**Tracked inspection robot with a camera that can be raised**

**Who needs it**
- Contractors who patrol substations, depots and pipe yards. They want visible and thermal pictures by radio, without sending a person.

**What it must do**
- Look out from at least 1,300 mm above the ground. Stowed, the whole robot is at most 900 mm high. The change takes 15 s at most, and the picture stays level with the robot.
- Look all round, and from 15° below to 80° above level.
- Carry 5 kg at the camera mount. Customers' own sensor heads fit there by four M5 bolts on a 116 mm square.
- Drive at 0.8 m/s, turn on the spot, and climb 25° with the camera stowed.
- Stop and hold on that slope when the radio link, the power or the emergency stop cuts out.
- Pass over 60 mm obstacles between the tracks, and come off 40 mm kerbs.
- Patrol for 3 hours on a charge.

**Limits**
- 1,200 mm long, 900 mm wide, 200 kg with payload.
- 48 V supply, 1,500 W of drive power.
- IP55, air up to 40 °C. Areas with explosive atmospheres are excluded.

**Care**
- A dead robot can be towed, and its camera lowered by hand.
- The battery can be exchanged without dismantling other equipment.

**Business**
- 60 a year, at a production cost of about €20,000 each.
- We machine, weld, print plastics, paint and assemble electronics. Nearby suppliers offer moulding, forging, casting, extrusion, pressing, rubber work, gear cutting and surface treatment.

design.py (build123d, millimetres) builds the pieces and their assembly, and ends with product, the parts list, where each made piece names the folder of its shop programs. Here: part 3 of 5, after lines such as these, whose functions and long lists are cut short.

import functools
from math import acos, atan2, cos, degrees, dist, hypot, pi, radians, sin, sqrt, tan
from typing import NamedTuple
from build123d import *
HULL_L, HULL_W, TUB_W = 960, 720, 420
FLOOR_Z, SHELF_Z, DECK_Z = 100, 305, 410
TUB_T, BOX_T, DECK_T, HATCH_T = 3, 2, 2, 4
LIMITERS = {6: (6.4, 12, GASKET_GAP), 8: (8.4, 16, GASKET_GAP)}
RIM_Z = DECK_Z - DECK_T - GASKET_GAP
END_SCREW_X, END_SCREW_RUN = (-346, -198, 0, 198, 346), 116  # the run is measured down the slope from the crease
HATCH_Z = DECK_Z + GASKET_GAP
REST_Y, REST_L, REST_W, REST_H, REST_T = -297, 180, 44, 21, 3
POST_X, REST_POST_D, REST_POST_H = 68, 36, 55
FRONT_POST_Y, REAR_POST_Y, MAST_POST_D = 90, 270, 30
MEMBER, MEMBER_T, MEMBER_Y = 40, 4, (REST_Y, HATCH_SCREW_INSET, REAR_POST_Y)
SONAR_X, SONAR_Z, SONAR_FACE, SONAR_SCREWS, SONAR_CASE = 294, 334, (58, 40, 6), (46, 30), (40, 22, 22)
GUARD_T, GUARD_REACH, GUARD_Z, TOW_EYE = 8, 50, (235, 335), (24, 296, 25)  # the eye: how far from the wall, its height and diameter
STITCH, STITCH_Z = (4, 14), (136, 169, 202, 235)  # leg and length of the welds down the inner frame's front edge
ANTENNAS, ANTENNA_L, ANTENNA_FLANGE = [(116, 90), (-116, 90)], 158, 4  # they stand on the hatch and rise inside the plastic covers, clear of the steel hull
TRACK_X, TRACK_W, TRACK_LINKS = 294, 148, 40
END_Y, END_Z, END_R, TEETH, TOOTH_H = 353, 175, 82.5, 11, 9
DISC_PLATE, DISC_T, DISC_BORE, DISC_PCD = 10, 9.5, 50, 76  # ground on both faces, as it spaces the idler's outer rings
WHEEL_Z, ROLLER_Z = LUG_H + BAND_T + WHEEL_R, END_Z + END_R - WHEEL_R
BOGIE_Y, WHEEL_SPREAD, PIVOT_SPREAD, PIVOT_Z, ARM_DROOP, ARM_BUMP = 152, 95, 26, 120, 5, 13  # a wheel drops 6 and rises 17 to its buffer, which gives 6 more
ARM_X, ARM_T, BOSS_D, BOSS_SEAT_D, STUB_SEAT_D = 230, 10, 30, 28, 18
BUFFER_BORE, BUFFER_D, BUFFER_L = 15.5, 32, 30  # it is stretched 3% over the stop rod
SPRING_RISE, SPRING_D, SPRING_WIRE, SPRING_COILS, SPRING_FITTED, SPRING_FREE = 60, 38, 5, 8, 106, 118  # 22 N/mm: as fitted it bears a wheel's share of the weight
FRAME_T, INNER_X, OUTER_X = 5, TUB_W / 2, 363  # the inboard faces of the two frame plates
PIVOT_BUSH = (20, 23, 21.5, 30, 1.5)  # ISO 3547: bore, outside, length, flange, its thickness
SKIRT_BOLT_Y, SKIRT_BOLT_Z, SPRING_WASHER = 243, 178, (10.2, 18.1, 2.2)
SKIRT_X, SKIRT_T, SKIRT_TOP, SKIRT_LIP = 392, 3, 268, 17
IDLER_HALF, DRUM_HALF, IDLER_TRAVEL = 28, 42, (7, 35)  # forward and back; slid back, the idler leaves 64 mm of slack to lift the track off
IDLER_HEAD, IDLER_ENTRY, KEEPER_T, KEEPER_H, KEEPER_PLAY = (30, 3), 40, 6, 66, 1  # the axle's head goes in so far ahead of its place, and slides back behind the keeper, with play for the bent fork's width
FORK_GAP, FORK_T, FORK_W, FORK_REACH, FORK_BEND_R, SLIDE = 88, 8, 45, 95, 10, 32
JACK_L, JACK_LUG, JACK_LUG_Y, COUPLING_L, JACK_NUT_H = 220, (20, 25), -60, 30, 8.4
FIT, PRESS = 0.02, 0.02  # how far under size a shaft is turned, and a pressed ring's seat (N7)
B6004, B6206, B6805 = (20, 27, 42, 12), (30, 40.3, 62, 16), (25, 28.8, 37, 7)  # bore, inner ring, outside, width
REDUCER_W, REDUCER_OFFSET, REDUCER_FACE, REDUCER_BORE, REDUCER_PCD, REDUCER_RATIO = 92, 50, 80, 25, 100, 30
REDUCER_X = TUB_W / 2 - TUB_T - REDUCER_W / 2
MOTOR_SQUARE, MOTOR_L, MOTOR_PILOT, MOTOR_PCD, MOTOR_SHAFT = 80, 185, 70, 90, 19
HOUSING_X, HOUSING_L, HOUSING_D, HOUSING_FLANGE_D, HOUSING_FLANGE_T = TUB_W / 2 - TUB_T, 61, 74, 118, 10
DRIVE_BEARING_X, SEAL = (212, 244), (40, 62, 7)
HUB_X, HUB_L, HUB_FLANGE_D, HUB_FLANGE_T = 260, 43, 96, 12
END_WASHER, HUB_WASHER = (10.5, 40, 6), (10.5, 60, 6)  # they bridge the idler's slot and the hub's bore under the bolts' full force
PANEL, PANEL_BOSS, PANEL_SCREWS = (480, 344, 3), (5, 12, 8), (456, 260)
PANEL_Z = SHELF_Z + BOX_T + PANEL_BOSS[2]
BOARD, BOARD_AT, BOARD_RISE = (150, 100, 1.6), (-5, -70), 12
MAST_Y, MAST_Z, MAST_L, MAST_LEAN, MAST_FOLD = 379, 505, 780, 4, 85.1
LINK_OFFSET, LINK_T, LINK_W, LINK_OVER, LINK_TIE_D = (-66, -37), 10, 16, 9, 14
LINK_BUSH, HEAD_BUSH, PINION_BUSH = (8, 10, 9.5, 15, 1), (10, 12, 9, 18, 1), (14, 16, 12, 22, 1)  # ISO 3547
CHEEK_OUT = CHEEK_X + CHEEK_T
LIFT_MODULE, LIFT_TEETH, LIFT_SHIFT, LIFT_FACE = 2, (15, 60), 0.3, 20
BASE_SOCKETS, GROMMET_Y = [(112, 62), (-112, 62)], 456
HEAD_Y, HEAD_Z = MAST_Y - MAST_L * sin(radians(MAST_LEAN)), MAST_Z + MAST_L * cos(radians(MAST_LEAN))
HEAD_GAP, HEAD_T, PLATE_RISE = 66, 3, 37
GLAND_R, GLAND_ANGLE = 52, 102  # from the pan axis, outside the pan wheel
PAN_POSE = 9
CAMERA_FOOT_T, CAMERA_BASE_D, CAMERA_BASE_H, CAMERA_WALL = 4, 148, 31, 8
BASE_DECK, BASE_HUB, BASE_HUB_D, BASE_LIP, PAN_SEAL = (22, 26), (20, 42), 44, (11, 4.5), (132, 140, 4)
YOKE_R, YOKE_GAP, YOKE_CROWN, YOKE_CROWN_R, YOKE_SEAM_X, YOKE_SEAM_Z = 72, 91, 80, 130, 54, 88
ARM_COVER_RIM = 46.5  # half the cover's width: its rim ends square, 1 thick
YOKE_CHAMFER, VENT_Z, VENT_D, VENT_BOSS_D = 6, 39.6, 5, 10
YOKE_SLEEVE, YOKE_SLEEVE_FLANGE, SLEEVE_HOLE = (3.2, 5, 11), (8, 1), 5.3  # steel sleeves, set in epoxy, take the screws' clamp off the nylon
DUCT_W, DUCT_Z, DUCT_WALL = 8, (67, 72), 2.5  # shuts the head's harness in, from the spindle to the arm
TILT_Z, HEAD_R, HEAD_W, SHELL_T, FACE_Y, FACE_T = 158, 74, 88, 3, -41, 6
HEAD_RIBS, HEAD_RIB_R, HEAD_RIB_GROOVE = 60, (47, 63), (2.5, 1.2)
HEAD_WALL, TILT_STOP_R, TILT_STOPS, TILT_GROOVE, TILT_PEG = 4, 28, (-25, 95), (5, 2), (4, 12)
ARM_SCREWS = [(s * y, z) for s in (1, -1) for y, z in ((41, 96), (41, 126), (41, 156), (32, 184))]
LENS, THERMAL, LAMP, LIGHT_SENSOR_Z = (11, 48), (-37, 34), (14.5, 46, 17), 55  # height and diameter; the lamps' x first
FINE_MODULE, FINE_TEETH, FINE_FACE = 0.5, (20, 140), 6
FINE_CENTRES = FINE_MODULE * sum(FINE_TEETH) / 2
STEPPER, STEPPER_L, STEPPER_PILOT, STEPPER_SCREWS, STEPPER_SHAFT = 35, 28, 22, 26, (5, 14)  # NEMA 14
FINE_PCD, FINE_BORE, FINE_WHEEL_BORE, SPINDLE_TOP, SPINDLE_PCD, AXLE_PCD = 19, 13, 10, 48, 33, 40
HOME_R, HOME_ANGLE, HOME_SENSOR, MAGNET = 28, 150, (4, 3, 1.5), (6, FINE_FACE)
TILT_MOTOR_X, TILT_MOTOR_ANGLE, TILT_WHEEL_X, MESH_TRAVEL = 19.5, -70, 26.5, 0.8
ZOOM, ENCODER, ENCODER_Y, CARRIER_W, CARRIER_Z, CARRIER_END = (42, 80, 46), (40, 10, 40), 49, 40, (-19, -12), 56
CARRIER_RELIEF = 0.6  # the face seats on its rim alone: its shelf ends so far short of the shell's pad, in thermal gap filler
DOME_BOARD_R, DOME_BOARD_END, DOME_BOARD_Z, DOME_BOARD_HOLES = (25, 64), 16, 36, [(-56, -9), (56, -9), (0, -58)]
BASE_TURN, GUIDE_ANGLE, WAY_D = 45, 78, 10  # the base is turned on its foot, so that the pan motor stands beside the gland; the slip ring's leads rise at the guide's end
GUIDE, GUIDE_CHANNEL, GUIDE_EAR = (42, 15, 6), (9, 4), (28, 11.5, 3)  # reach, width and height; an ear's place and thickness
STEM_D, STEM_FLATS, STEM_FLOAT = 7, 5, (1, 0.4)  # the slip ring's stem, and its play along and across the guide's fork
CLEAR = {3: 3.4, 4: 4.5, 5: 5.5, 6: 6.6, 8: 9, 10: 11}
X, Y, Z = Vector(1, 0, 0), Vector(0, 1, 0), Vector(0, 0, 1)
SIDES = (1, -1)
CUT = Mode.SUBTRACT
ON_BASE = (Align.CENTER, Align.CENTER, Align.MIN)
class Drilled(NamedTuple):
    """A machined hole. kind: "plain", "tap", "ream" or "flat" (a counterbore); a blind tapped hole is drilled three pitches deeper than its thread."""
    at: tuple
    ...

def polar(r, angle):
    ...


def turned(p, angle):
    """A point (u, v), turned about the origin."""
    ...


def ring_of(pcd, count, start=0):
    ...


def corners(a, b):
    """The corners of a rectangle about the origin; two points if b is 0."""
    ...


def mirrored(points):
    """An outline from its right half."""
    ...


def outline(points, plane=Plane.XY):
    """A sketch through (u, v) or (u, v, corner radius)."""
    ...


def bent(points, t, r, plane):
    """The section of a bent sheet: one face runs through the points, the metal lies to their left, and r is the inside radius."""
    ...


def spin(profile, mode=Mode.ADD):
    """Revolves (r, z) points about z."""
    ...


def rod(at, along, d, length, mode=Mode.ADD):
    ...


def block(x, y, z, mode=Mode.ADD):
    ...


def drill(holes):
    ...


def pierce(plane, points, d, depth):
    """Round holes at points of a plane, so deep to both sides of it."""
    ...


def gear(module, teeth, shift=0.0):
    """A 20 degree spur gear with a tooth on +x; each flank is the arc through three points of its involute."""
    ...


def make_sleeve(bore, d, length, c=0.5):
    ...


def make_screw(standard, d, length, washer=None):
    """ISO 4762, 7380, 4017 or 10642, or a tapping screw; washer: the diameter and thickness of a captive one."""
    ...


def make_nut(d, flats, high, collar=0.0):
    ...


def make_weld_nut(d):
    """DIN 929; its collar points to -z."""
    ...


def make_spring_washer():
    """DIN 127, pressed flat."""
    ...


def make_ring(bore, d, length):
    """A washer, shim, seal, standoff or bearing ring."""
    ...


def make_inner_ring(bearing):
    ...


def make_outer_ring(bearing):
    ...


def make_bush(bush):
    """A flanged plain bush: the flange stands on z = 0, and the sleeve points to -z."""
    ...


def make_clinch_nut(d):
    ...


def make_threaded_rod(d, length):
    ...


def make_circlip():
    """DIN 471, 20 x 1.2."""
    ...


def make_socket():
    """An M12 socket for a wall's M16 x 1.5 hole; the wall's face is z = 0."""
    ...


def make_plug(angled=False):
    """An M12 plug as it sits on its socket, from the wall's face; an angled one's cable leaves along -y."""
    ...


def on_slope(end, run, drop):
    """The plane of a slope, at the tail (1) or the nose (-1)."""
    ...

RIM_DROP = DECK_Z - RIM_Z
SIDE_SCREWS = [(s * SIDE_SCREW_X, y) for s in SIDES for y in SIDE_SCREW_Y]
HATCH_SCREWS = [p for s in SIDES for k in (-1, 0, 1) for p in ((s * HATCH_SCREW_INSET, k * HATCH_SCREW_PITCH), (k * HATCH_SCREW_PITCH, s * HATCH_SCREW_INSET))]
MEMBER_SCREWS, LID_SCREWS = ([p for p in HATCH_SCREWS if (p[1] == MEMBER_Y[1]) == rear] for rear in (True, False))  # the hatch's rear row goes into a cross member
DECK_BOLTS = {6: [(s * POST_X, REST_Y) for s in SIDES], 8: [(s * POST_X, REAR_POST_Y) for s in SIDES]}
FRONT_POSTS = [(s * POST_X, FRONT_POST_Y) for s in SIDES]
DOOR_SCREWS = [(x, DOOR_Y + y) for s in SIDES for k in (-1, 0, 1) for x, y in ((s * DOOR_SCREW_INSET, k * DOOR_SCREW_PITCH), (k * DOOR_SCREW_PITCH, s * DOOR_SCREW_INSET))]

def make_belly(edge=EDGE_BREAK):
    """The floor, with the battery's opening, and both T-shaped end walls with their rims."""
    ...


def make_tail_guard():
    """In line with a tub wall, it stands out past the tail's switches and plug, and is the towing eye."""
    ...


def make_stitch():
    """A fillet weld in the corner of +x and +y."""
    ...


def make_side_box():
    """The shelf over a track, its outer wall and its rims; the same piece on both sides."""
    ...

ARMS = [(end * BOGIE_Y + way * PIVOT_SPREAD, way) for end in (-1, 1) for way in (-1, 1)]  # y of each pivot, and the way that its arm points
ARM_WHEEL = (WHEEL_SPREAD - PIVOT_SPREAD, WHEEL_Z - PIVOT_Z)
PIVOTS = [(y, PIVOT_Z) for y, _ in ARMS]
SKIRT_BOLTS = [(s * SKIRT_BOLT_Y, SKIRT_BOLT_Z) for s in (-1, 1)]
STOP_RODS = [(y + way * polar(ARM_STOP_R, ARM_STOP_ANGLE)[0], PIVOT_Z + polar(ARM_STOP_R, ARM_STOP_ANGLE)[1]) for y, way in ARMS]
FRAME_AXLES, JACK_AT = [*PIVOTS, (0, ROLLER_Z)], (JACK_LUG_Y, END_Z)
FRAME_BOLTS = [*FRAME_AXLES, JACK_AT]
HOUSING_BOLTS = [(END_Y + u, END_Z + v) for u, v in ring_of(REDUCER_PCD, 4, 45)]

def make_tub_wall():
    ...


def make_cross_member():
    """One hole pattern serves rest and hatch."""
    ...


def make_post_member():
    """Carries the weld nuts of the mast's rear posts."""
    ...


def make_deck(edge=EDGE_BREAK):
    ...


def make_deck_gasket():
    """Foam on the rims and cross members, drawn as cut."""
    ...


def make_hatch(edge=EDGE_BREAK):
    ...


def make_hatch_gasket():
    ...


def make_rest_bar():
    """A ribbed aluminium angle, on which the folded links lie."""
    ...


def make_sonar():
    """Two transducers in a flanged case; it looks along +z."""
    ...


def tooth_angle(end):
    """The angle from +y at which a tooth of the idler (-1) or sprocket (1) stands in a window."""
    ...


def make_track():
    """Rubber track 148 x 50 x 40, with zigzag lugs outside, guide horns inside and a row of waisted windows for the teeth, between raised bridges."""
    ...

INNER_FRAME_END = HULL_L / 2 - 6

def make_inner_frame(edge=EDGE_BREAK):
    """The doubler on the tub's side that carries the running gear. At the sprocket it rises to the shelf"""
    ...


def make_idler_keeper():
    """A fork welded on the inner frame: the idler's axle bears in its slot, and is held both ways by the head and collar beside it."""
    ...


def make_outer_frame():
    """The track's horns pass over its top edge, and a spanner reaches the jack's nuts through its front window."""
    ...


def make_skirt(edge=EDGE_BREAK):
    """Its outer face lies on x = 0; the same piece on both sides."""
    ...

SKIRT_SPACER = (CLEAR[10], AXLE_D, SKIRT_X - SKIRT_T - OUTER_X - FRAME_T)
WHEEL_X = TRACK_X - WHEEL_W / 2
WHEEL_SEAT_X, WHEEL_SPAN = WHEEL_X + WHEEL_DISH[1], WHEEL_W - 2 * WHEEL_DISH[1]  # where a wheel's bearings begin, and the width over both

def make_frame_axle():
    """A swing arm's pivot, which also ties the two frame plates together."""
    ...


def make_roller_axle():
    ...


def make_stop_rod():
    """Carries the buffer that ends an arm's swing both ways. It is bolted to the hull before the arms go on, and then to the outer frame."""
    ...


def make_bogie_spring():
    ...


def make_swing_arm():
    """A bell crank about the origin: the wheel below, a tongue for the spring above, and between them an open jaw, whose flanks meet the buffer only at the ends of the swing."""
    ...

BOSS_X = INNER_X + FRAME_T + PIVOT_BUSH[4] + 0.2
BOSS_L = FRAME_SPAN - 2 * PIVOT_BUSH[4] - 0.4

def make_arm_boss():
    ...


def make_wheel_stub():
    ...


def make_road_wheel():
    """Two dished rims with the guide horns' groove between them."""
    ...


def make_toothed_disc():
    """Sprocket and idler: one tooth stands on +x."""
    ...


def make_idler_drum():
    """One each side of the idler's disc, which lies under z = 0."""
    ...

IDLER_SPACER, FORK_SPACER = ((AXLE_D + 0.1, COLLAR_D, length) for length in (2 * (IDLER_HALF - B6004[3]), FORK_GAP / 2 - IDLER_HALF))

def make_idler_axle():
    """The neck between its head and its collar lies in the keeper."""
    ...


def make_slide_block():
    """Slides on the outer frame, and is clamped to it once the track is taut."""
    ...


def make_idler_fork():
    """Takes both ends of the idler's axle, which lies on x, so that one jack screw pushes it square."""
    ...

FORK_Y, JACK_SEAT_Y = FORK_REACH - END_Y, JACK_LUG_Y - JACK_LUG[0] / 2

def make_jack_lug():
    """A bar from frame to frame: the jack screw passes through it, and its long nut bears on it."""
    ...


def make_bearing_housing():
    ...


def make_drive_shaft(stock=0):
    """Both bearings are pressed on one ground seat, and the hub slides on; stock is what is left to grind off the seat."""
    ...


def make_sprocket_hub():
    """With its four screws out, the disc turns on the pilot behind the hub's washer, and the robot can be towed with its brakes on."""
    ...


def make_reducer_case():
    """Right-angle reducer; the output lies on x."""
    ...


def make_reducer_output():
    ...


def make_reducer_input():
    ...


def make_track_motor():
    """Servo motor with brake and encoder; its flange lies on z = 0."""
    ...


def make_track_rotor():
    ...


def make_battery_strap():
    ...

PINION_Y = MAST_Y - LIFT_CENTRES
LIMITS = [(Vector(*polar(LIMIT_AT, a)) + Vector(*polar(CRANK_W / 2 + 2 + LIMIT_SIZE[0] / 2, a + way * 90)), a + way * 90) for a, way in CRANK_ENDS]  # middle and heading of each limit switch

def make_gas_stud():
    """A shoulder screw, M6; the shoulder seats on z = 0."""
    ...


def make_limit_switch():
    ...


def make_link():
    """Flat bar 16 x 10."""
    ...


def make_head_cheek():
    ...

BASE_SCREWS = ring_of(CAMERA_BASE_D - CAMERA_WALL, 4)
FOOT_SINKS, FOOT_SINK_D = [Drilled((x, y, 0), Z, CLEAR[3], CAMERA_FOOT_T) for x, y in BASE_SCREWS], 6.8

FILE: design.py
LEAD_WAY, RING_WAY = (polar(GLAND_R, angle - BASE_TURN) for angle in (GLAND_ANGLE, GUIDE_ANGLE))  # through the base's deck; the first lies straight over the gland
PAN_MOTOR_SCREWS = [(u, FINE_CENTRES + v) for u, v in corners(STEPPER_SCREWS, STEPPER_SCREWS)]
CAMERA_BASE_HOLES = [*(Drilled((*turned(at, -BASE_TURN), CAMERA_FOOT_T), Z, 3, 8, "tap", True) for at in BASE_SCREWS),
                     *(Drilled((x, y, BASE_DECK[1]), -Z, d, BASE_DECK[1] - BASE_DECK[0], kind) for points, d, kind in (
                         (PAN_MOTOR_SCREWS, CLEAR[3], "plain"), ([(0, FINE_CENTRES)], STEPPER_PILOT + 0.1, "plain"), (DOME_BOARD_HOLES, 3, "tap"), ([LEAD_WAY, RING_WAY], WAY_D, "plain")) for x, y in points)]


def make_camera_cup():
    """An inverted cup: the pan bearings sit in its hub, and the yoke's seal runs on its lip."""
    r, seat, hub, (low, high), width = CAMERA_BASE_D / 2, (B6805[2] - PRESS) / 2, BASE_HUB_D / 2, BASE_HUB, B6805[3]
    lip, land = CAMERA_BASE_H + BASE_LIP[1], PAN_SEAL[0] / 2
    with BuildPart() as part:
        spin([(r - CAMERA_WALL, CAMERA_FOOT_T), (r, CAMERA_FOOT_T), (r, CAMERA_BASE_H - 0.5), (r - 0.5, CAMERA_BASE_H), (land, CAMERA_BASE_H), (land, lip - 0.5), (land - 0.5, lip), (r - BASE_LIP[0], lip), (r - BASE_LIP[0], BASE_DECK[1]),
              (hub, BASE_DECK[1]), (hub, high), (seat + 0.4, high), (seat, high - 0.4), (seat, high - width), (seat - 1.5, high - width), (seat - 1.5, low + width), (seat, low + width), (seat, low + 0.4), (seat + 0.4, low),
              (hub, low), (hub, BASE_DECK[0]), (r - CAMERA_WALL, BASE_DECK[0])])
    return part.part


def make_camera_base():
    with BuildPart() as part:
        add(make_camera_cup())
        drill(CAMERA_BASE_HOLES)
    return part.part


SPINDLE_END, FINE_RECESS, SLIP_RING_SEAT = BASE_HUB[0] - 1.6, 2, FINE_BORE + 0.1  # the spindle ends short of the wheel, whose screws so clamp the inner rings
HOME_AT = polar(HOME_R, HOME_ANGLE)
SPINDLE_SPACER = (B6805[0] + 0.1, 28.5, BASE_HUB[1] - BASE_HUB[0] - 2 * B6805[3], 0.3)
SPINDLE_HOLES = [*(Drilled((x, y, SPINDLE_END), Z, 3, 8, "tap", True) for x, y in ring_of(FINE_PCD, 3, 90)), *(Drilled((x, y, SPINDLE_TOP), -Z, 3, 5, "tap") for x, y in ring_of(SPINDLE_PCD, 3))]


def make_pan_spindle():
    """Hollow for the slip ring."""
    r, top = (B6805[0] - FIT) / 2, BASE_HUB[1]
    with BuildPart() as part:
        spin([(SLIP_RING_SEAT / 2, SPINDLE_END), (r - 0.4, SPINDLE_END), (r, SPINDLE_END + 0.4), (r, top), (14, top), (14, top + 1), (21, top + 1), (21, SPINDLE_TOP), (10, SPINDLE_TOP), (10, SPINDLE_TOP + 2.5), (9.5, SPINDLE_TOP + 3),
              (SLIP_RING_SEAT / 2, SPINDLE_TOP + 3)])
        drill(SPINDLE_HOLES)
    return part.part


FINE_WHEEL_HOLES = [*(Drilled((x, y, FINE_FACE - FINE_RECESS + 0.5), -Z, CLEAR[3], FINE_FACE - FINE_RECESS + 0.5) for x, y in ring_of(FINE_PCD, 3, 90)),
                    Drilled((*HOME_AT, FINE_FACE), -Z, MAGNET[0] + 0.1, FINE_FACE)]


def make_fine_wheel():
    """The wheel of both camera axes: it centres on a shaft's end and carries the home magnet."""
    with BuildPart() as part:
        extrude(gear(FINE_MODULE, FINE_TEETH[1]), FINE_FACE, dir=Z)
        rod((0, 0, FINE_FACE), Z, 28, 0.5)
        with Locations((0, 0, FINE_FACE + 0.5)):
            CounterBoreHole(FINE_WHEEL_BORE / 2, B6805[0] / 2 + 0.02, FINE_RECESS)
        drill(FINE_WHEEL_HOLES)
    return part.part


FINE_PINION_L, FINE_PINION_BORE = 8, STEPPER_SHAFT[0] - 0.02


def make_fine_pinion():
    with BuildPart() as part:
        extrude(gear(FINE_MODULE, FINE_TEETH[0]), FINE_PINION_L, dir=Z)
        rod((0, 0, 0), Z, FINE_PINION_BORE, FINE_PINION_L, CUT)
    return part.part


STEPPER_HOLES = [Drilled((x, y, 0), -Z, 3, 5, "tap") for x, y in corners(STEPPER_SCREWS, STEPPER_SCREWS)]


def make_stepper():
    with BuildPart() as part:
        Box(STEPPER, STEPPER, STEPPER_L, align=(Align.CENTER, Align.CENTER, Align.MAX))
        chamfer(part.edges().filter_by(Axis.Z), 3.5)
        rod((0, 0, 0), Z, STEPPER_PILOT, 2)
        rod((0, 0, 2), -Z, STEPPER_SHAFT[0] + 0.06, STEPPER_L, CUT)
        rod((0, 0, -5), -Z, 18.4, 17, CUT)
        drill(STEPPER_HOLES)
    return part.part

def make_stepper_rotor():
    with BuildPart() as part:
        rod((0, 0, 2.1 - STEPPER_L), Z, STEPPER_SHAFT[0], STEPPER_L - 2.1 + STEPPER_SHAFT[1])
        rod((0, 0, -5.1), -Z, 18, 16.8)
    return part.part


def make_slip_ring_case():
    """Capsule slip ring; its case sits in the spindle's bore."""
    with BuildPart() as part:
        spin([(2.55, 0), (FINE_BORE / 2, 0), (FINE_BORE / 2, 24), (2.55, 24), (2.55, 20), (4.05, 20), (4.05, 4), (2.55, 4)])
    return part.part


def make_slip_ring_core():
    """It hangs in the capsule's own bearings; its stem has two flats for the guide's fork, and ends 1 above the foot."""
    r, end = STEM_D / 2, CAMERA_FOOT_T + 1 - SPINDLE_END
    with BuildPart() as part:
        spin([(0, end), (r, end), (r, -1), (2.5, -1), (2.5, 4.1), (4, 4.1), (4, 19.9), (2.5, 19.9), (2.5, 23), (0, 23)])
        for s in SIDES:
            block((-r, r), (s * STEM_FLATS / 2, s * r), (end, end + GUIDE[2]), CUT)
    return part.part


def make_spacer():
    """Hexagonal M3 spacer, male and female, on z = 0."""
    high = DOME_BOARD_Z - BASE_DECK[1]
    with BuildPart() as part:
        add(make_nut(3, 5, high))
        rod((0, 0, -4), Z, 3, 7)
    return part.part


def make_dome_board():
    with BuildPart() as part:
        with BuildSketch():
            Circle(DOME_BOARD_R[1])
            Circle(DOME_BOARD_R[0], mode=CUT)
            split(bisect_by=Plane.XZ.offset(-DOME_BOARD_END))
        extrude(amount=BOARD[2])
        pierce(Plane.XY, DOME_BOARD_HOLES, 3.2, BOARD[2])
    return part.part



def capsule(r, bottom):
    """The yoke's outer form: a cylinder with a dome about the tilt axis."""
    with BuildSketch(Plane.XZ) as sketch:
        with BuildLine():
            Polyline((0, TILT_Z + r), (0, bottom), (r, bottom), (r, TILT_Z))
            RadiusArc((r, TILT_Z), (0, TILT_Z + r), -r)
        make_face()
    return sketch.sketch


TILT_AXLE_PILOT, TILT_AXLE_FLANGE = 30, (48, 3)
TILT_AXLE_SCREWS = ring_of(AXLE_PCD, 3, 90)
YOKE_SCREWS, YOKE_SKIRT, WELL_PLUG, VENT_Y = ring_of(SPINDLE_PCD, 3), CAMERA_BASE_H + 0.6, (8.5, 6), 1.5 - YOKE_R
SLEEVE_SEAT = SPINDLE_TOP + YOKE_SLEEVE[2] - YOKE_SLEEVE_FLANGE[1]


def make_yoke_sleeve():
    """A flanged compression limiter; it stands on z = 0."""
    (bore, d, length), (flange, t) = YOKE_SLEEVE, YOKE_SLEEVE_FLANGE
    with BuildPart() as part:
        spin([(bore / 2, 0), (d / 2 - 0.3, 0), (d / 2, 0.6), (d / 2, length - t), (flange / 2, length - t), (flange / 2, length), (bore / 2, length)])
    return part.part


def make_yoke():
    skirt, half, wall = YOKE_SKIRT, YOKE_GAP / 2, YOKE_R - SHELL_T
    crown = Axis((0, 0, YOKE_CROWN - YOKE_CROWN_R), X)
    with BuildPart() as fork:
        revolve(outline(mirrored([(half, YOKE_CROWN + 300), (half, YOKE_CROWN, 18)]), Plane.XZ).rotate(crown, -50), crown, 100)
    with BuildPart() as arms:
        revolve(capsule(YOKE_R - 4, 50), Axis.Z)
        block((-half - 4, half + 4), (-YOKE_R, YOKE_R), (0, 2 * TILT_Z), CUT)
        pierce(Plane.YZ, [*ARM_SCREWS, (0, TILT_Z + TILT_STOP_R)], 9, YOKE_R)
        pierce(Plane.YZ, [(0, TILT_Z)], TILT_AXLE_FLANGE[0] + 2, YOKE_R)
    with BuildPart() as boss:
        with BuildSketch(Plane.XZ.offset(wall)):
            with Locations((0, VENT_Z)):
                Circle(VENT_BOSS_D / 2)
            with Locations((0, skirt)):
                Rectangle(VENT_BOSS_D, VENT_Z - skirt, align=ON_BASE[1:])
        extrude(amount=10)
        Cylinder(YOKE_R + 2, TILT_Z, align=ON_BASE, mode=Mode.INTERSECT)
    with BuildPart() as part:
        revolve(capsule(YOKE_R, skirt), Axis.Z)
        add(fork.part, mode=CUT)
        on_skin = lambda p: abs(hypot(p.X, p.Y, max(p.Z - TILT_Z, 0)) - YOKE_R) < 0.01
        chamfer([e for e in part.edges() if on_skin(e @ 0.5) and (e @ 0.5).Z > skirt + 5 and abs((e @ 0.5).X) < half + 0.01], YOKE_CHAMFER)
        spin([(wall, skirt), (YOKE_R + 2, skirt), (YOKE_R + 2, skirt + 3), (YOKE_R + 0.8, skirt + 4.5), (YOKE_R + 0.8, skirt + 11), (wall, skirt + 15)])  # the stepped band
        add(boss.part)  # round the vent
        spin([(0, skirt), (wall, skirt), (wall, 50), (60, 59), (24, 72), (24, SLEEVE_SEAT), (21, SLEEVE_SEAT - 2.5), (21, SPINDLE_TOP), (10.1, SPINDLE_TOP), (10.1, DUCT_Z[1]), (0, DUCT_Z[1])], CUT)
        block((-half, -15), (-DUCT_W / 2 - DUCT_WALL, DUCT_W / 2 + DUCT_WALL), (DUCT_Z[0] - DUCT_WALL, DUCT_Z[1] + DUCT_WALL))
        add(arms.part, mode=CUT)
        block((-YOKE_SEAM_X, 0), (-DUCT_W / 2, DUCT_W / 2), DUCT_Z, CUT)
        rod((0, 0, skirt), Z, *PAN_SEAL[1:], CUT)
        rod((0, VENT_Y, VENT_Z), -Y, VENT_D + 0.2, 4, CUT)  # the membrane vent's recess
        rod((0, VENT_Y, VENT_Z), Y, VENT_D / 2, 3, CUT)
        rod((-half, 0, TILT_Z + TILT_STOP_R), -X, TILT_PEG[0] + 0.1, TILT_PEG[1], CUT)
        pierce(Plane.XY.offset(SPINDLE_TOP), YOKE_SCREWS, SLEEVE_HOLE, YOKE_SLEEVE[2])
        pierce(Plane.XY.offset(SLEEVE_SEAT + 20), YOKE_SCREWS, WELL_PLUG[0], 20)
        for s in SIDES:
            block((s * YOKE_SEAM_X, s * 2 * YOKE_R), (-YOKE_R, YOKE_R), (YOKE_SEAM_Z, 2 * TILT_Z), CUT)
            seam = Plane(origin=(s * YOKE_SEAM_X, 0, 0), x_dir=s * Y, z_dir=s * X)
            pierce(seam, [(0, TILT_Z)], TILT_AXLE_PILOT + 0.2, 10)
            pierce(seam, [(u, TILT_Z + v) for u, v in TILT_AXLE_SCREWS], 2.3, 7.2)
            pierce(seam, ARM_SCREWS, 1.7, 5.5)
    return part.part


ARM_COVER_SEAT = YOKE_SEAM_X + 1.8


def make_arm_cover():
    with BuildPart() as room:
        revolve(capsule(YOKE_R - 2.5, YOKE_SEAM_Z), Axis.Z)
        for y, z in ARM_SCREWS:
            rod((YOKE_SEAM_X, y, z), X, 8, 20, CUT)
    with BuildPart() as part:
        revolve(capsule(YOKE_R, YOKE_SEAM_Z + 0.4), Axis.Z)
        with BuildSketch(Plane.YZ.offset(YOKE_SEAM_X)):
            SlotCenterPoint((0, YOKE_SEAM_Z), (0, TILT_Z), 2 * ARM_COVER_RIM)
        extrude(amount=YOKE_R, mode=Mode.INTERSECT)
        add(room.part, mode=CUT)
        pierce(Plane.YZ.offset(YOKE_SEAM_X), ARM_SCREWS, 2.5, 3)
        pierce(Plane.YZ.offset(ARM_COVER_SEAT + 10), ARM_SCREWS, 4.8, 10)
    return part.part


def tilt_axle_holes(geared):
    flange = [Drilled((x, y, YOKE_SEAM_X + TILT_AXLE_FLANGE[1]), -Z, 3.2, TILT_AXLE_FLANGE[1]) for x, y in TILT_AXLE_SCREWS]
    return flange + [Drilled((x, y, TILT_WHEEL_X + FINE_FACE + 0.5 - FINE_RECESS), Z, 3, 8, "tap", True) for x, y in ring_of(FINE_PCD, 3, 90) if geared]


def make_tilt_axle(geared):
    """A hollow stub, screwed to an arm."""
    r, pilot, (flange, t), shoulder = (B6805[0] - FIT) / 2, TILT_AXLE_PILOT / 2, TILT_AXLE_FLANGE, HEAD_W / 2
    end = TILT_WHEEL_X + FINE_FACE + 0.5 - FINE_RECESS if geared else shoulder - B6805[3] - 1
    with BuildPart() as part:
        spin([(FINE_BORE / 2, end), (r - 0.4, end), (r, end + 0.4), (r, shoulder), (14, shoulder), (pilot, shoulder + 1.5), (pilot, YOKE_SEAM_X), (flange / 2, YOKE_SEAM_X), (flange / 2, YOKE_SEAM_X + t),
              (FINE_BORE / 2 + 1, YOKE_SEAM_X + t), (FINE_BORE / 2, YOKE_SEAM_X + t - 1)])
        drill(tilt_axle_holes(geared))
    return part.part


def make_gear_axle():
    return make_tilt_axle(True)


def make_cable_axle():
    return make_tilt_axle(False)


def face_outline(inset):
    """Round below, with shoulders and a hood over the lamps."""
    w, r = HEAD_W / 2 - 1 - inset, 60.5 - inset
    with BuildSketch(Plane.XZ) as sketch:
        Circle(r)
        add(outline(mirrored([(22 - inset, r + 5), (31 - inset, 47 - inset / 2, 12), (w, 33 - inset / 2, 25), (w, -r - 5)])), mode=Mode.INTERSECT)
        fillet([v for v in sketch.vertices() if abs(hypot(v.X, v.Y) - r) < 0.01 and abs(v.X) < w + 0.01], 12 - inset)
    return sketch.sketch


TILT_PINION = polar(FINE_CENTRES, TILT_MOTOR_ANGLE)
MOTOR_BRACKET_Y = TILT_PINION[0] + STEPPER / 2 + 5
MOTOR_BRACKET_SCREWS = [(-14, TILT_PINION[1] + v) for v in (-7, 9)]
MOTOR_PAD_HOLES = [Drilled((x, MOTOR_BRACKET_Y, z), Y, 3, 8, "tap", True) for x, z in MOTOR_BRACKET_SCREWS]
CARRIER_SCREWS, ZOOM_SCREWS, ENCODER_SCREWS = [(s * 6, sum(CARRIER_Z) / 2) for s in SIDES], [(x, 15 + y) for x, y in corners(24, 30)], [(s * 14, ENCODER_Y) for s in SIDES]
CARRIER_SEAT = CARRIER_END + 4
SHELL_BACK_HOLES = [Drilled((x, HEAD_R, z), -Y, d, HEAD_R - floor, kind) for d, floor, kind in ((6.5, CARRIER_SEAT, "flat"), (CLEAR[3], CARRIER_END, "plain")) for x, z in CARRIER_SCREWS]
HEAD_PADS = [(MOTOR_BRACKET_Y, MOTOR_BRACKET_SCREWS), (CARRIER_END, CARRIER_SCREWS)]
PAD_W, HEAD_BOSS_R = 10, B6805[2] / 2 + 4.5


def make_head_room(stock=0):
    """The hollow of the head, round its bearings' bosses and its two pads; stock is what is left to mill off the pads."""
    inner, boss = HEAD_W / 2 - HEAD_WALL, HEAD_W / 2 - B6805[3] - 2
    with BuildPart() as room:
        Sphere(HEAD_R - HEAD_WALL, rotation=(0, 90, 0))
        block((-inner, inner), (FACE_Y + HEAD_WALL, HEAD_R), (-HEAD_R, HEAD_R), Mode.INTERSECT)
        for s, foot in ((1, HEAD_BOSS_R + 1), (-1, TILT_STOP_R + 7)):  # on the right, the boss spreads under the stop's groove
            with Locations(Plane(origin=(s * boss, 0, 0), z_dir=s * X)):
                Cone(HEAD_BOSS_R, foot, inner - boss, align=ON_BASE, mode=CUT)
        for y, (a, b) in HEAD_PADS:
            with BuildSketch(Plane.XZ.offset(stock - y)) as pad:
                SlotCenterPoint((Vector(*a) + Vector(*b)) / 2, b, PAD_W)
            extrude(pad.sketch, HEAD_R, dir=Y, mode=CUT)
    return room.part


def tilt_groove():
    """The yoke's peg runs in it, and meets its ends 5 degrees past the tilt's range."""
    with BuildSketch(Plane.YZ) as sketch:
        SlotArc(Edge.make_circle(TILT_STOP_R, start_angle=90 + TILT_STOPS[0], end_angle=90 + TILT_STOPS[1]), TILT_GROOVE[0])
    return sketch.sketch


def make_head_shell():
    """A ball with flat, ribbed sides, open at the front; the origin is on the tilt axis."""
    half, seat, (r0, r1), (groove, deep) = HEAD_W / 2, (B6805[2] - PRESS) / 2, HEAD_RIB_R, HEAD_RIB_GROOVE
    with BuildPart() as part:
        Sphere(HEAD_R, rotation=(0, 90, 0))
        block((-half, half), (FACE_Y, HEAD_R), (-HEAD_R, HEAD_R), Mode.INTERSECT)
        add(make_head_room(), mode=CUT)
        extrude(face_outline(3).moved(Pos(0, FACE_Y, 0)), HEAD_WALL, dir=Y, mode=CUT)
        for s in SIDES:
            side = Plane(origin=(s * half, 0, 0), x_dir=Z, z_dir=s * X)
            with Locations(side):
                CounterBoreHole(B6805[2] / 2 - 1.5, seat, B6805[3], 12)
                CounterSinkHole(seat, seat + 0.5, 1, 90)
            with BuildSketch(side) as grooves:
                with PolarLocations((r0 + r1) / 2, HEAD_RIBS):
                    SlotOverall(r1 - r0, groove)
            extrude(grooves.sketch, -deep, mode=CUT)
        extrude(tilt_groove().moved(Pos(-half, 0, 0)), TILT_GROOVE[1], dir=X, mode=CUT)
        drill(SHELL_BACK_HOLES + MOTOR_PAD_HOLES)
    return part.part


FRONT_Y = FACE_Y - FACE_T
WINDOWS = [((0, LENS[0]), LENS[1]), ((0, THERMAL[0]), THERMAL[1])]
LAMPS = [(s * LAMP[0], LAMP[1]) for s in SIDES]
THERMAL_BARREL = 24
CARRIER_HOLES = [Drilled((x, CARRIER_END - CARRIER_RELIEF, z), -Y, 3, 10, "tap", True) for x, z in CARRIER_SCREWS]
CARRIER_SINKS = [Drilled((x, y, CARRIER_Z[0]), Z, CLEAR[3], CARRIER_Z[1] - CARRIER_Z[0]) for x, y in ZOOM_SCREWS + ENCODER_SCREWS]


def make_face_casting():
    """Holds windows, lamps and thermal core; its shelf carries zoom block and encoder, and leads their heat to the shell."""
    with BuildPart() as part:
        extrude(face_outline(0).moved(Pos(0, FACE_Y, 0)), FACE_T, dir=-Y)
        fillet(part.faces().sort_by(Axis.Y)[0].edges(), 2)
        extrude(face_outline(3.25).moved(Pos(0, FACE_Y, 0)), SHELL_T, dir=Y)
        block((-CARRIER_W / 2, CARRIER_W / 2), (FACE_Y, CARRIER_END - CARRIER_RELIEF), CARRIER_Z)
        for (x, z), d in WINDOWS:
            with Locations(Plane(origin=(x, FRONT_Y, z), z_dir=-Y)):
                CounterBoreHole((d - 8 if z > 0 else THERMAL_BARREL + 0.2) / 2, d / 2 - 0.9, 4, FACE_T + SHELL_T)
                CounterSinkHole(d / 2 - 0.9, d / 2 + 0.5, 3, 90)
        for x, z in LAMPS:
            with Locations(Plane(origin=(x, FRONT_Y, z), z_dir=-Y)):
                CounterSinkHole(LAMP[2] / 2 - 1.9, LAMP[2] / 2, FACE_T + SHELL_T, 90)
        rod((0, FRONT_Y, LIGHT_SENSOR_Z), Y, 3.2, FACE_T + SHELL_T, CUT)
    return part.part


def make_head_face():
    """The casting, drilled for its screws; it is drawn onto the shell from the head's back."""
    with BuildPart() as part:
        add(make_face_casting())
        with Locations(*(Plane(origin=h.at, z_dir=-Z) for h in CARRIER_SINKS)):
            CounterSinkHole(CLEAR[3] / 2, FOOT_SINK_D / 2, CARRIER_SINKS[0].depth, 90)
        drill(CARRIER_HOLES)
    return part.part


def make_motor_bracket():
    """Carries the tilt motor, whose axis is the x axis. It slides on its slots until the pinion meshes without binding, and is then screwed tight."""
    back, end = MOTOR_BRACKET_Y - TILT_PINION[0], -20 - TILT_MOTOR_X
    with BuildPart() as part:
        extrude(bent([(BOX_T, -STEPPER / 2), (BOX_T, back), (end, back)], BOX_T, BOX_T, Plane.XY), STEPPER / 2, both=True)
        block((end, BOX_T), (STEPPER / 2 - 1, back), (-STEPPER / 2, -12), CUT)
        pierce(Plane.YZ, [(0, 0)], STEPPER_PILOT + 0.2, BOX_T)
        pierce(Plane.YZ, corners(STEPPER_SCREWS, STEPPER_SCREWS), CLEAR[3], BOX_T)
        with BuildSketch(Plane.XZ.offset(-back)):
            with Locations(*((x - TILT_MOTOR_X, z - TILT_PINION[1]) for x, z in MOTOR_BRACKET_SCREWS)):
                SlotCenterToCenter(2 * MESH_TRAVEL, CLEAR[3], rotation=90)
        extrude(amount=BOX_T, mode=CUT)
    return part.part


ZOOM_HOLES, ENCODER_HOLES = ([Drilled((x, y, CARRIER_Z[1]), Z, 3, 6, "tap") for x, y in screws] for screws in (ZOOM_SCREWS, ENCODER_SCREWS))


def make_video_encoder():
    """Takes both cameras' pictures and their control lines, and puts them on one Ethernet link."""
    with BuildPart() as part:
        with Locations((0, ENCODER_Y, CARRIER_Z[1])):
            Box(*ENCODER, align=ON_BASE)
        drill(ENCODER_HOLES)
    return part.part


def make_zoom_block():
    with BuildPart() as part:
        block((-ZOOM[0] / 2, ZOOM[0] / 2), (FACE_Y + 10, FACE_Y + ZOOM[1] + 3), (CARRIER_Z[1], CARRIER_Z[1] + ZOOM[2]))
        rod((0, FACE_Y + 10, LENS[0]), -Y, LENS[1] - 10, 9.5)
        with Locations(Plane(origin=(0, FACE_Y + 0.5, LENS[0]), z_dir=-Y)):
            CounterSinkHole(11, 17, 7, 120)
        drill(ZOOM_HOLES)
    return part.part


def make_thermal_core():
    """It looks along +z."""
    with BuildPart() as part:
        block((-13, 13), (-13, 13), (-26, 0))
        rod((0, 0, 0), Z, THERMAL_BARREL, 4.5)
    return part.part


def make_lamp():
    with BuildPart() as part:
        spin([(0, -3), (LAMP[2] / 2 - 1, -3), (LAMP[2] / 2 - 1, 0), (LAMP[2] / 2 - 2, 0), (LAMP[2] / 2 - 2, 7), (5.5, 7), (2.5, 4), (0, 5)])
    return part.part


# ======== Places

def along(at, way, x_dir=None):
    return Plane(origin=at, z_dir=way, x_dir=x_dir).location


def outward(side, x, y, z, turn=0.0):
    """A place whose z points away from the robot's middle, and whose x rises by turn from +y."""
    return along((side * x, y, z), side * X, (0, *polar(1, turn)))


def inward(side, x, y, z, turn=0.0):
    return along((side * x, y, z), -side * X, (0, *polar(1, turn)))


def key_place(key, shaft_d):
    return Pos(shaft_d / 2 - (key[1] + 1) / 2, 0, 0)


def mesh_turn(wheel_turn, teeth, toward):
    """The turn of a pinion that stands in the direction toward, so that it has a tooth in a gap of the wheel."""
    step = 360 / teeth[1]
    off = (wheel_turn - toward) % step - step / 2
    return toward + 180 - off * teeth[1] / teeth[0]


IDLER_TURN, SPROCKET_TURN = tooth_angle(-1), tooth_angle(1)
ARM_PLACES = [(s, y, way) for s in SIDES for y, way in ARMS]
WHEEL_PLACES = [(s, y + way * ARM_WHEEL[0], WHEEL_Z) for s, y, way in ARM_PLACES] + [(s, 0, ROLLER_Z) for s in SIDES]
BOGIES = [(s, end * BOGIE_Y) for s in SIDES for end in (-1, 1)]
MAST = Pos(0, MAST_Y, MAST_Z) * Rot(MAST_LEAN, 0, 0)
LINKS = Pos(0, MAST_Y + LINK_OFFSET[0], MAST_Z + LINK_OFFSET[1]) * Rot(MAST_LEAN, 0, 0)
HEAD = Pos(0, HEAD_Y, HEAD_Z)
CAMERA = HEAD * Pos(0, 0, PLATE_RISE + HEAD_T)
BASE, LEAD_GUIDE = CAMERA * Rot(0, 0, BASE_TURN), CAMERA * Rot(0, 0, GUIDE_ANGLE)
YOKE = CAMERA * Rot(0, 0, PAN_POSE)
BALL = YOKE * Pos(0, 0, TILT_Z)
PAN_MOTOR = BASE * along((0, FINE_CENTRES, BASE_DECK[1]), -Z, X)
TILT_MOTOR = BALL * along((TILT_MOTOR_X, *TILT_PINION), X, Y)
PINION_TURN = mesh_turn(MAST_LEAN, LIFT_TEETH, 180)
PANEL_TOP = PANEL_Z + PANEL[2]


def point(place, *p):
    return list((place * Pos(*p)).position)


def way_of(place, v):
    return list(Plane(place).from_local_coords(v) - place.position)


if __name__ == "__main__":
    deck_screw, hatch_screw = make_screw("ISO7380", 6, 16, (18, 1.6)), make_screw("ISO7380", 6, 20, (14, 1.6))
    clinch_nut, weld_nut, circlip, socket, straight_plug, stitch = make_clinch_nut(6), make_weld_nut(8), make_circlip(), make_socket(), make_plug(), make_stitch()
    axle_bolt, sealing_bolt, end_washer, m5_washer, limiter = make_screw("ISO4017", 10, 20), make_screw("ISO4017", 10, 20, (18, 1.5)), make_ring(*END_WASHER), make_ring(5.3, 10, 1), make_ring(*LIMITERS[6])
    inner_6004, outer_6004, inner_6206, outer_6206, inner_6805, outer_6805 = (make(b) for b in (B6004, B6206, B6805) for make in (make_inner_ring, make_outer_ring))
    tub_wall, side_box, member, inner_frame, outer_frame, skirt, track = make_tub_wall(), make_side_box(), make_cross_member(), make_inner_frame(), make_outer_frame(), make_skirt(), make_track()
    frame_axle, roller_axle, stop_rod, swing_arm, arm_boss, wheel_stub = make_frame_axle(), make_roller_axle(), make_stop_rod(), make_swing_arm(), make_arm_boss(), make_wheel_stub()
    road_wheel, disc, drum, idler_axle, slide_block, jack_lug, fork = make_road_wheel(), make_toothed_disc(), make_idler_drum(), make_idler_axle(), make_slide_block(), make_jack_lug(), make_idler_fork()
    housing, drive_shaft, hub, pivot_bush, spring = make_bearing_housing(), make_drive_shaft(), make_sprocket_hub(), make_bush(PIVOT_BUSH), make_bogie_spring()
    reducer_case, reducer_output, reducer_input, track_motor, track_rotor = make_reducer_case(), make_reducer_output(), make_reducer_input(), make_track_motor(), make_track_rotor()
    sonar, strap, link, link_bush, head_cheek, limit_switch, gas_stud = make_sonar(), make_battery_strap(), make_link(), make_bush(LINK_BUSH), make_head_cheek(), make_limit_switch(), make_gas_stud()
    stepper, stepper_rotor, fine_wheel, fine_pinion, arm_cover, lamp = make_stepper(), make_stepper_rotor(), make_fine_wheel(), make_fine_pinion(), make_arm_cover(), make_lamp()
    cap = functools.cache(lambda d, length: make_screw("ISO4762", d, length))
    button = functools.cache(lambda d, length: make_screw("ISO7380", d, length))
    tapping = functools.cache(lambda d, length: make_screw("TAPPING", d, length))
    sunk = functools.cache(lambda d, length: make_screw("ISO10642", d, length))

    slopes = lambda drop: [on_slope(end, END_SCREW_RUN, drop).location * Pos(x, 0, 0) for end in (-1, 1) for x in END_SCREW_X]
    upside_down = Rot(180, 0, 0)
    sonars = [along((s * SONAR_X, -HULL_L / 2, SONAR_Z), -Y, X) for s in SIDES]
    tail = lambda at: along((at[0], HULL_L / 2, at[1]), Y, X)
    tail_nut = lambda at: along((at[0], HULL_L / 2 - TUB_T, at[1]), -Y, X)
    antennas = [Pos(x, y, HATCH_Z + HATCH_T) for x, y in ANTENNAS]
    idler = lambda s, x: outward(s, x, -END_Y, END_Z, IDLER_TURN)
    sprocket = lambda s, x: outward(s, x, END_Y, END_Z, SPROCKET_TURN)
    motors = [along((s * REDUCER_X, END_Y - REDUCER_FACE, END_Z + REDUCER_OFFSET), Y, -s * X) for s in SIDES]
    on_jack = lambda s, y: along((s * TRACK_X, y, END_Z), Y, Z)
    motor_socket, sensor_socket = (Pos(x, y, HATCH_Z + HATCH_T) for x, y in BASE_SOCKETS)
    shaft = lambda x: outward(1, x, MAST_Y, MAST_Z, MAST_LEAN)
    pinion = lambda x: outward(1, x, PINION_Y, MAST_Z, PINION_TURN)
    limits = [outward(-1, CHEEK_OUT, MAST_Y + p.X, MAST_Z + p.Y, a) for p, a in LIMITS]
    link_foot, link_head = (MAST_Y + LINK_OFFSET[0], MAST_Z + LINK_OFFSET[1]), (HEAD_Y + LINK_OFFSET[0], HEAD_Z + LINK_OFFSET[1])
    arms = [BALL * along((0, 0, 0), s * X, s * Y) for s in SIDES]
    steppers = [PAN_MOTOR * Rot(0, 0, -mesh_turn(PAN_POSE - BASE_TURN, FINE_TEETH, 90)), TILT_MOTOR * Rot(0, 0, mesh_turn(0, FINE_TEETH, TILT_MOTOR_ANGLE))]
    fine_wheels = [YOKE * Pos(0, 0, BASE_HUB[0] - FINE_FACE - 0.5), arms[0] * Pos(0, 0, TILT_WHEEL_X)]
    camera_bearings = [YOKE * Pos(0, 0, z) for z in (BASE_HUB[0], BASE_HUB[1] - B6805[3])] + [arm * Pos(0, 0, HEAD_W / 2 - B6805[3]) for arm in arms]
    forward = lambda x, y, z: BALL * along((x, y, z), -Y, X)

    assembly = Compound(children=[
        make_belly(),  # Belly-1
        *[Pos(s * (TUB_W - TUB_T) / 2 - TUB_T / 2, 0, 0) * tub_wall for s in SIDES],  # Tub wall
        *[Rot(0, 0, a) * side_box for a in (0, 180)],  # Side box
        *[Pos(0, y, RIM_Z) * member for y in MEMBER_Y[:2]],  # Cross member
        Pos(0, REAR_POST_Y, RIM_Z) * make_post_member(),  # Post member-1
        *[Pos(s * (INNER_X + FRAME_T / 2) - FRAME_T / 2, 0, 0) * inner_frame for s in SIDES],  # Inner frame
        *[Pos(s * (INNER_X + FRAME_T + KEEPER_T / 2) - KEEPER_T / 2, 0, 0) * make_idler_keeper() for s in SIDES],  # Idler keeper
        *[along((s * INNER_X, -INNER_FRAME_END, z), -s * Z, s * X) * stitch for s in SIDES for z in STITCH_Z],  # Stitch weld
        *[Pos(s * (TUB_W - GUARD_T) / 2, HULL_L / 2, 0) * make_tail_guard() for s in SIDES],  # Tail guard
        *[Pos(x, y, FLOOR_Z + TUB_T) * clinch_nut for x, y in DOOR_SCREWS],  # Door nut
        *[Pos(x, y, z) * upside_down * weld_nut for at, z in ((DECK_BOLTS[8], RIM_Z - MEMBER_T), (FRONT_POSTS, HATCH_Z)) for x, y in at],  # Weld nut
        *[place * upside_down * clinch_nut for place in slopes(RIM_DROP + TUB_T)],  # Clinch nut
        *[Pos(x, y, z) * upside_down * clinch_nut for at, z in ((SIDE_SCREWS, RIM_Z - BOX_T), (DECK_BOLTS[6] + MEMBER_SCREWS, RIM_Z - MEMBER_T), (LID_SCREWS, DECK_Z - DECK_T)) for x, y in at],  # Clinch nut

        make_deck_gasket(),  # Deck gasket-1
        *[place * limiter for place in slopes(RIM_DROP) + [Pos(x, y, RIM_Z) for x, y in SIDE_SCREWS + DECK_BOLTS[6] + MEMBER_SCREWS]],  # Deck limiter
        *[Pos(x, y, RIM_Z) * make_ring(*LIMITERS[8]) for x, y in DECK_BOLTS[8]],  # Post limiter
        make_deck(),  # Deck-1
        *[place * deck_screw for place in slopes(0) + [Pos(x, y, DECK_Z) for x, y in SIDE_SCREWS]],  # Deck screw
        Pos(0, 0, DECK_Z) * make_hatch_gasket(),  # Hatch gasket-1
        *[Pos(x, y, DECK_Z) * limiter for x, y in HATCH_SCREWS],  # Hatch limiter
        Pos(0, 0, HATCH_Z) * make_hatch(),  # Hatch-1
        *[Pos(x, y, HATCH_Z + HATCH_T) * hatch_screw for x, y in HATCH_SCREWS],  # Hatch screw
        *[Pos(x, y, DECK_Z) * make_ring(CLEAR[6], REST_POST_D, REST_POST_H) for x, y in DECK_BOLTS[6]],  # Rest post
        Pos(0, REST_Y, DECK_Z + REST_POST_H + REST_T) * make_rest_bar(),  # Rest bar-1
        *[Pos(x, y, DECK_Z + REST_POST_H + REST_T) * button(6, 70) for x, y in DECK_BOLTS[6]],  # Rest screw
        *[place * sonar for place in sonars],  # Ultrasonic sensor
        *[place * Pos(u, v, SONAR_FACE[2] - 3) * cap(3, 8) for place in sonars for u, v in corners(*SONAR_SCREWS)],  # Sensor screw

        *[outward(s, INNER_X + FRAME_T, y, z) * frame_axle for s in SIDES for y, z in PIVOTS],  # Frame axle
        *[outward(s, INNER_X + FRAME_T, 0, ROLLER_Z) * roller_axle for s in SIDES],  # Roller axle
        *[inward(s, INNER_X - TUB_T, y, z) * sealing_bolt for s in SIDES for y, z in FRAME_BOLTS],  # Inner bolt
        *[outward(s, INNER_X + FRAME_T, y, z) * stop_rod for s in SIDES for y, z in STOP_RODS],  # Stop rod
        *[outward(s, INNER_X + FRAME_T, y, z) * make_ring(BUFFER_BORE, BUFFER_D, BUFFER_L) for s in SIDES for y, z in STOP_RODS],  # Buffer
        *[inward(s, INNER_X - TUB_T, y, z) * make_screw("ISO4017", 8, 20, (14, 1.5)) for s in SIDES for y, z in STOP_RODS],  # Inner stop bolt
        *[along((s * (ARM_X + ARM_T / 2) - way * ARM_T / 2, y, PIVOT_Z), way * X, way * Y) * swing_arm for s, y, way in ARM_PLACES],  # Swing arm
        *[outward(s, BOSS_X, y, PIVOT_Z) * arm_boss for s, y, _ in ARM_PLACES],  # Arm boss
        *[place * pivot_bush for s, y, _ in ARM_PLACES for place in (inward(s, BOSS_X, y, PIVOT_Z), outward(s, BOSS_X + BOSS_L, y, PIVOT_Z))],  # Pivot bush
        *[outward(s, ARM_X, y, z) * wheel_stub for s, y, z in WHEEL_PLACES[:8]],  # Wheel stub
        *[outward(s, WHEEL_X, y, z) * road_wheel for s, y, z in WHEEL_PLACES],  # Road wheel
        *[outward(s, WHEEL_SEAT_X + x, y, z) * inner_6004 for s, y, z in WHEEL_PLACES for x in (0, WHEEL_SPAN - B6004[3])],  # Wheel bearing inner
        *[outward(s, WHEEL_SEAT_X + x, y, z) * outer_6004 for s, y, z in WHEEL_PLACES for x in (0, WHEEL_SPAN - B6004[3])],  # Wheel bearing outer
        *[outward(s, WHEEL_SEAT_X + WHEEL_SPAN, y, z) * circlip for s, y, z in WHEEL_PLACES],  # Wheel circlip
        *[along((s * (ARM_X + ARM_T / 2), y - SPRING_FITTED / 2, PIVOT_Z + SPRING_RISE), Y) * spring for s, y in BOGIES],  # Bogie spring
        *[outward(s, INNER_X + FRAME_T, -END_Y, END_Z) * idler_axle for s in SIDES],  # Idler axle
        *[inward(s, OUTER_X, -END_Y, END_Z) * slide_block for s in SIDES],  # Slide block
        *[Pos(s * TRACK_X, -END_Y, END_Z) * fork for s in SIDES],  # Idler fork
        *[idler(s, TRACK_X - IDLER_SPACER[2] / 2) * make_sleeve(*IDLER_SPACER) for s in SIDES],  # Idler spacer
        *[idler(s, x) * make_sleeve(*FORK_SPACER) for s in SIDES for x in (TRACK_X - FORK_GAP / 2, TRACK_X + IDLER_HALF)],  # Fork spacer
        *[place(s, TRACK_X - DISC_T / 2) * disc for place in (idler, sprocket) for s in SIDES],  # Toothed disc
        *[place * drum for s in SIDES for place in (inward(s, TRACK_X - DISC_T / 2, -END_Y, END_Z, IDLER_TURN), idler(s, TRACK_X + DISC_T / 2))],  # Idler drum
        *[idler(s, x) * inner_6004 for s in SIDES for x in (TRACK_X - IDLER_HALF, TRACK_X + IDLER_HALF - B6004[3])],  # Idler bearing inner
        *[idler(s, x) * outer_6004 for s in SIDES for x in (TRACK_X - IDLER_HALF, TRACK_X + IDLER_HALF - B6004[3])],  # Idler bearing outer
        *[idler(s, TRACK_X + IDLER_HALF) * Pos(u, v, 0) * cap(8, 70) for s in SIDES for u, v in ring_of(DISC_PCD, 4, 45)],  # Idler screw
        *[idler(s, TRACK_X - IDLER_HALF) * Pos(u, v, 0) * upside_down * make_nut(8, 13, 6.8, 2.4) for s in SIDES for u, v in ring_of(DISC_PCD, 4, 45)],  # Idler nut
        *[outward(s, INNER_X + FRAME_T, *JACK_AT) * jack_lug for s in SIDES],  # Jack lug
        *[on_jack(s, FORK_Y + JACK_L) * make_threaded_rod(10, JACK_L) for s in SIDES],  # Jack screw
        *[on_jack(s, y) * make_nut(10, 16, JACK_NUT_H) for s in SIDES for y in (FORK_Y + FORK_T, JACK_SEAT_Y - COUPLING_L - JACK_NUT_H)],  # Jack nut
        *[on_jack(s, JACK_SEAT_Y - COUPLING_L) * make_nut(10, 17, COUPLING_L) for s in SIDES],  # Long nut
        *[Pos(s * TRACK_X, 0, 0) * track for s in SIDES],  # Track
        *[Pos(s * (OUTER_X + FRAME_T / 2) - FRAME_T / 2, 0, 0) * outer_frame for s in SIDES],  # Outer frame
        *[outward(s, OUTER_X + FRAME_T, y, z) * axle_bolt for s in SIDES for y, z in FRAME_BOLTS],  # Outer bolt
        *[outward(s, OUTER_X + FRAME_T, y, z) * make_screw("ISO4017", 8, 20) for s in SIDES for y, z in STOP_RODS],  # Outer stop bolt
        *[inward(s, OUTER_X, y, z) * make_weld_nut(10) for s in SIDES for y, z in SKIRT_BOLTS],  # Skirt nut
        *[outward(s, OUTER_X + FRAME_T, -END_Y, END_Z) * end_washer for s in SIDES],  # End washer
        *[sprocket(s, HUB_X + HUB_L) * make_ring(*HUB_WASHER) for s in SIDES],  # Hub washer
        *[place * axle_bolt for s in SIDES for place in (outward(s, OUTER_X + FRAME_T + END_WASHER[2], -END_Y, END_Z), sprocket(s, HUB_X + HUB_L + HUB_WASHER[2]))],  # End bolt
        *[outward(s, OUTER_X + FRAME_T, y, z) * make_sleeve(*SKIRT_SPACER) for s in SIDES for y, z in SKIRT_BOLTS],  # Skirt spacer
        *[Rot(0, 0, a) * Pos(SKIRT_X, 0, 0) * skirt for a in (0, 180)],  # Skirt
        *[outward(s, SKIRT_X, y, z) * make_ring(10.5, 20, 2) for s in SIDES for y, z in SKIRT_BOLTS],  # Skirt washer
        *[outward(s, SKIRT_X + 2, y, z, 200) * make_spring_washer() for s in SIDES for y, z in SKIRT_BOLTS],  # Spring washer
        *[outward(s, SKIRT_X + 2 + SPRING_WASHER[2], y, z) * make_screw("ISO4017", 10, 45) for s in SIDES for y, z in SKIRT_BOLTS],  # Skirt bolt

        *[Pos(s * REDUCER_X, END_Y, END_Z) * reducer_case for s in SIDES],  # Reducer case
        *[sprocket(s, REDUCER_X) * reducer_output for s in SIDES],  # Reducer output
        *[place * reducer_input for place in motors],  # Reducer input
        *[place * track_motor for place in motors],  # Track motor
        *[place * track_rotor for place in motors],  # Track rotor
        *[place * Pos(u, v, -10) * upside_down * cap(6, 20) for place in motors for u, v in ring_of(MOTOR_PCD, 4, 45)],  # Motor screw
        *[outward(s, HOUSING_X, END_Y, END_Z) * housing for s in SIDES],  # Bearing housing
        *[outward(s, INNER_X + FRAME_T + HOUSING_FLANGE_T, y, z) * cap(8, 30) for s in SIDES for y, z in HOUSING_BOLTS],  # Housing screw
        *[sprocket(s, x) * inner_6206 for s in SIDES for x in DRIVE_BEARING_X],  # Drive bearing inner
        *[sprocket(s, x) * outer_6206 for s in SIDES for x in DRIVE_BEARING_X],  # Drive bearing outer
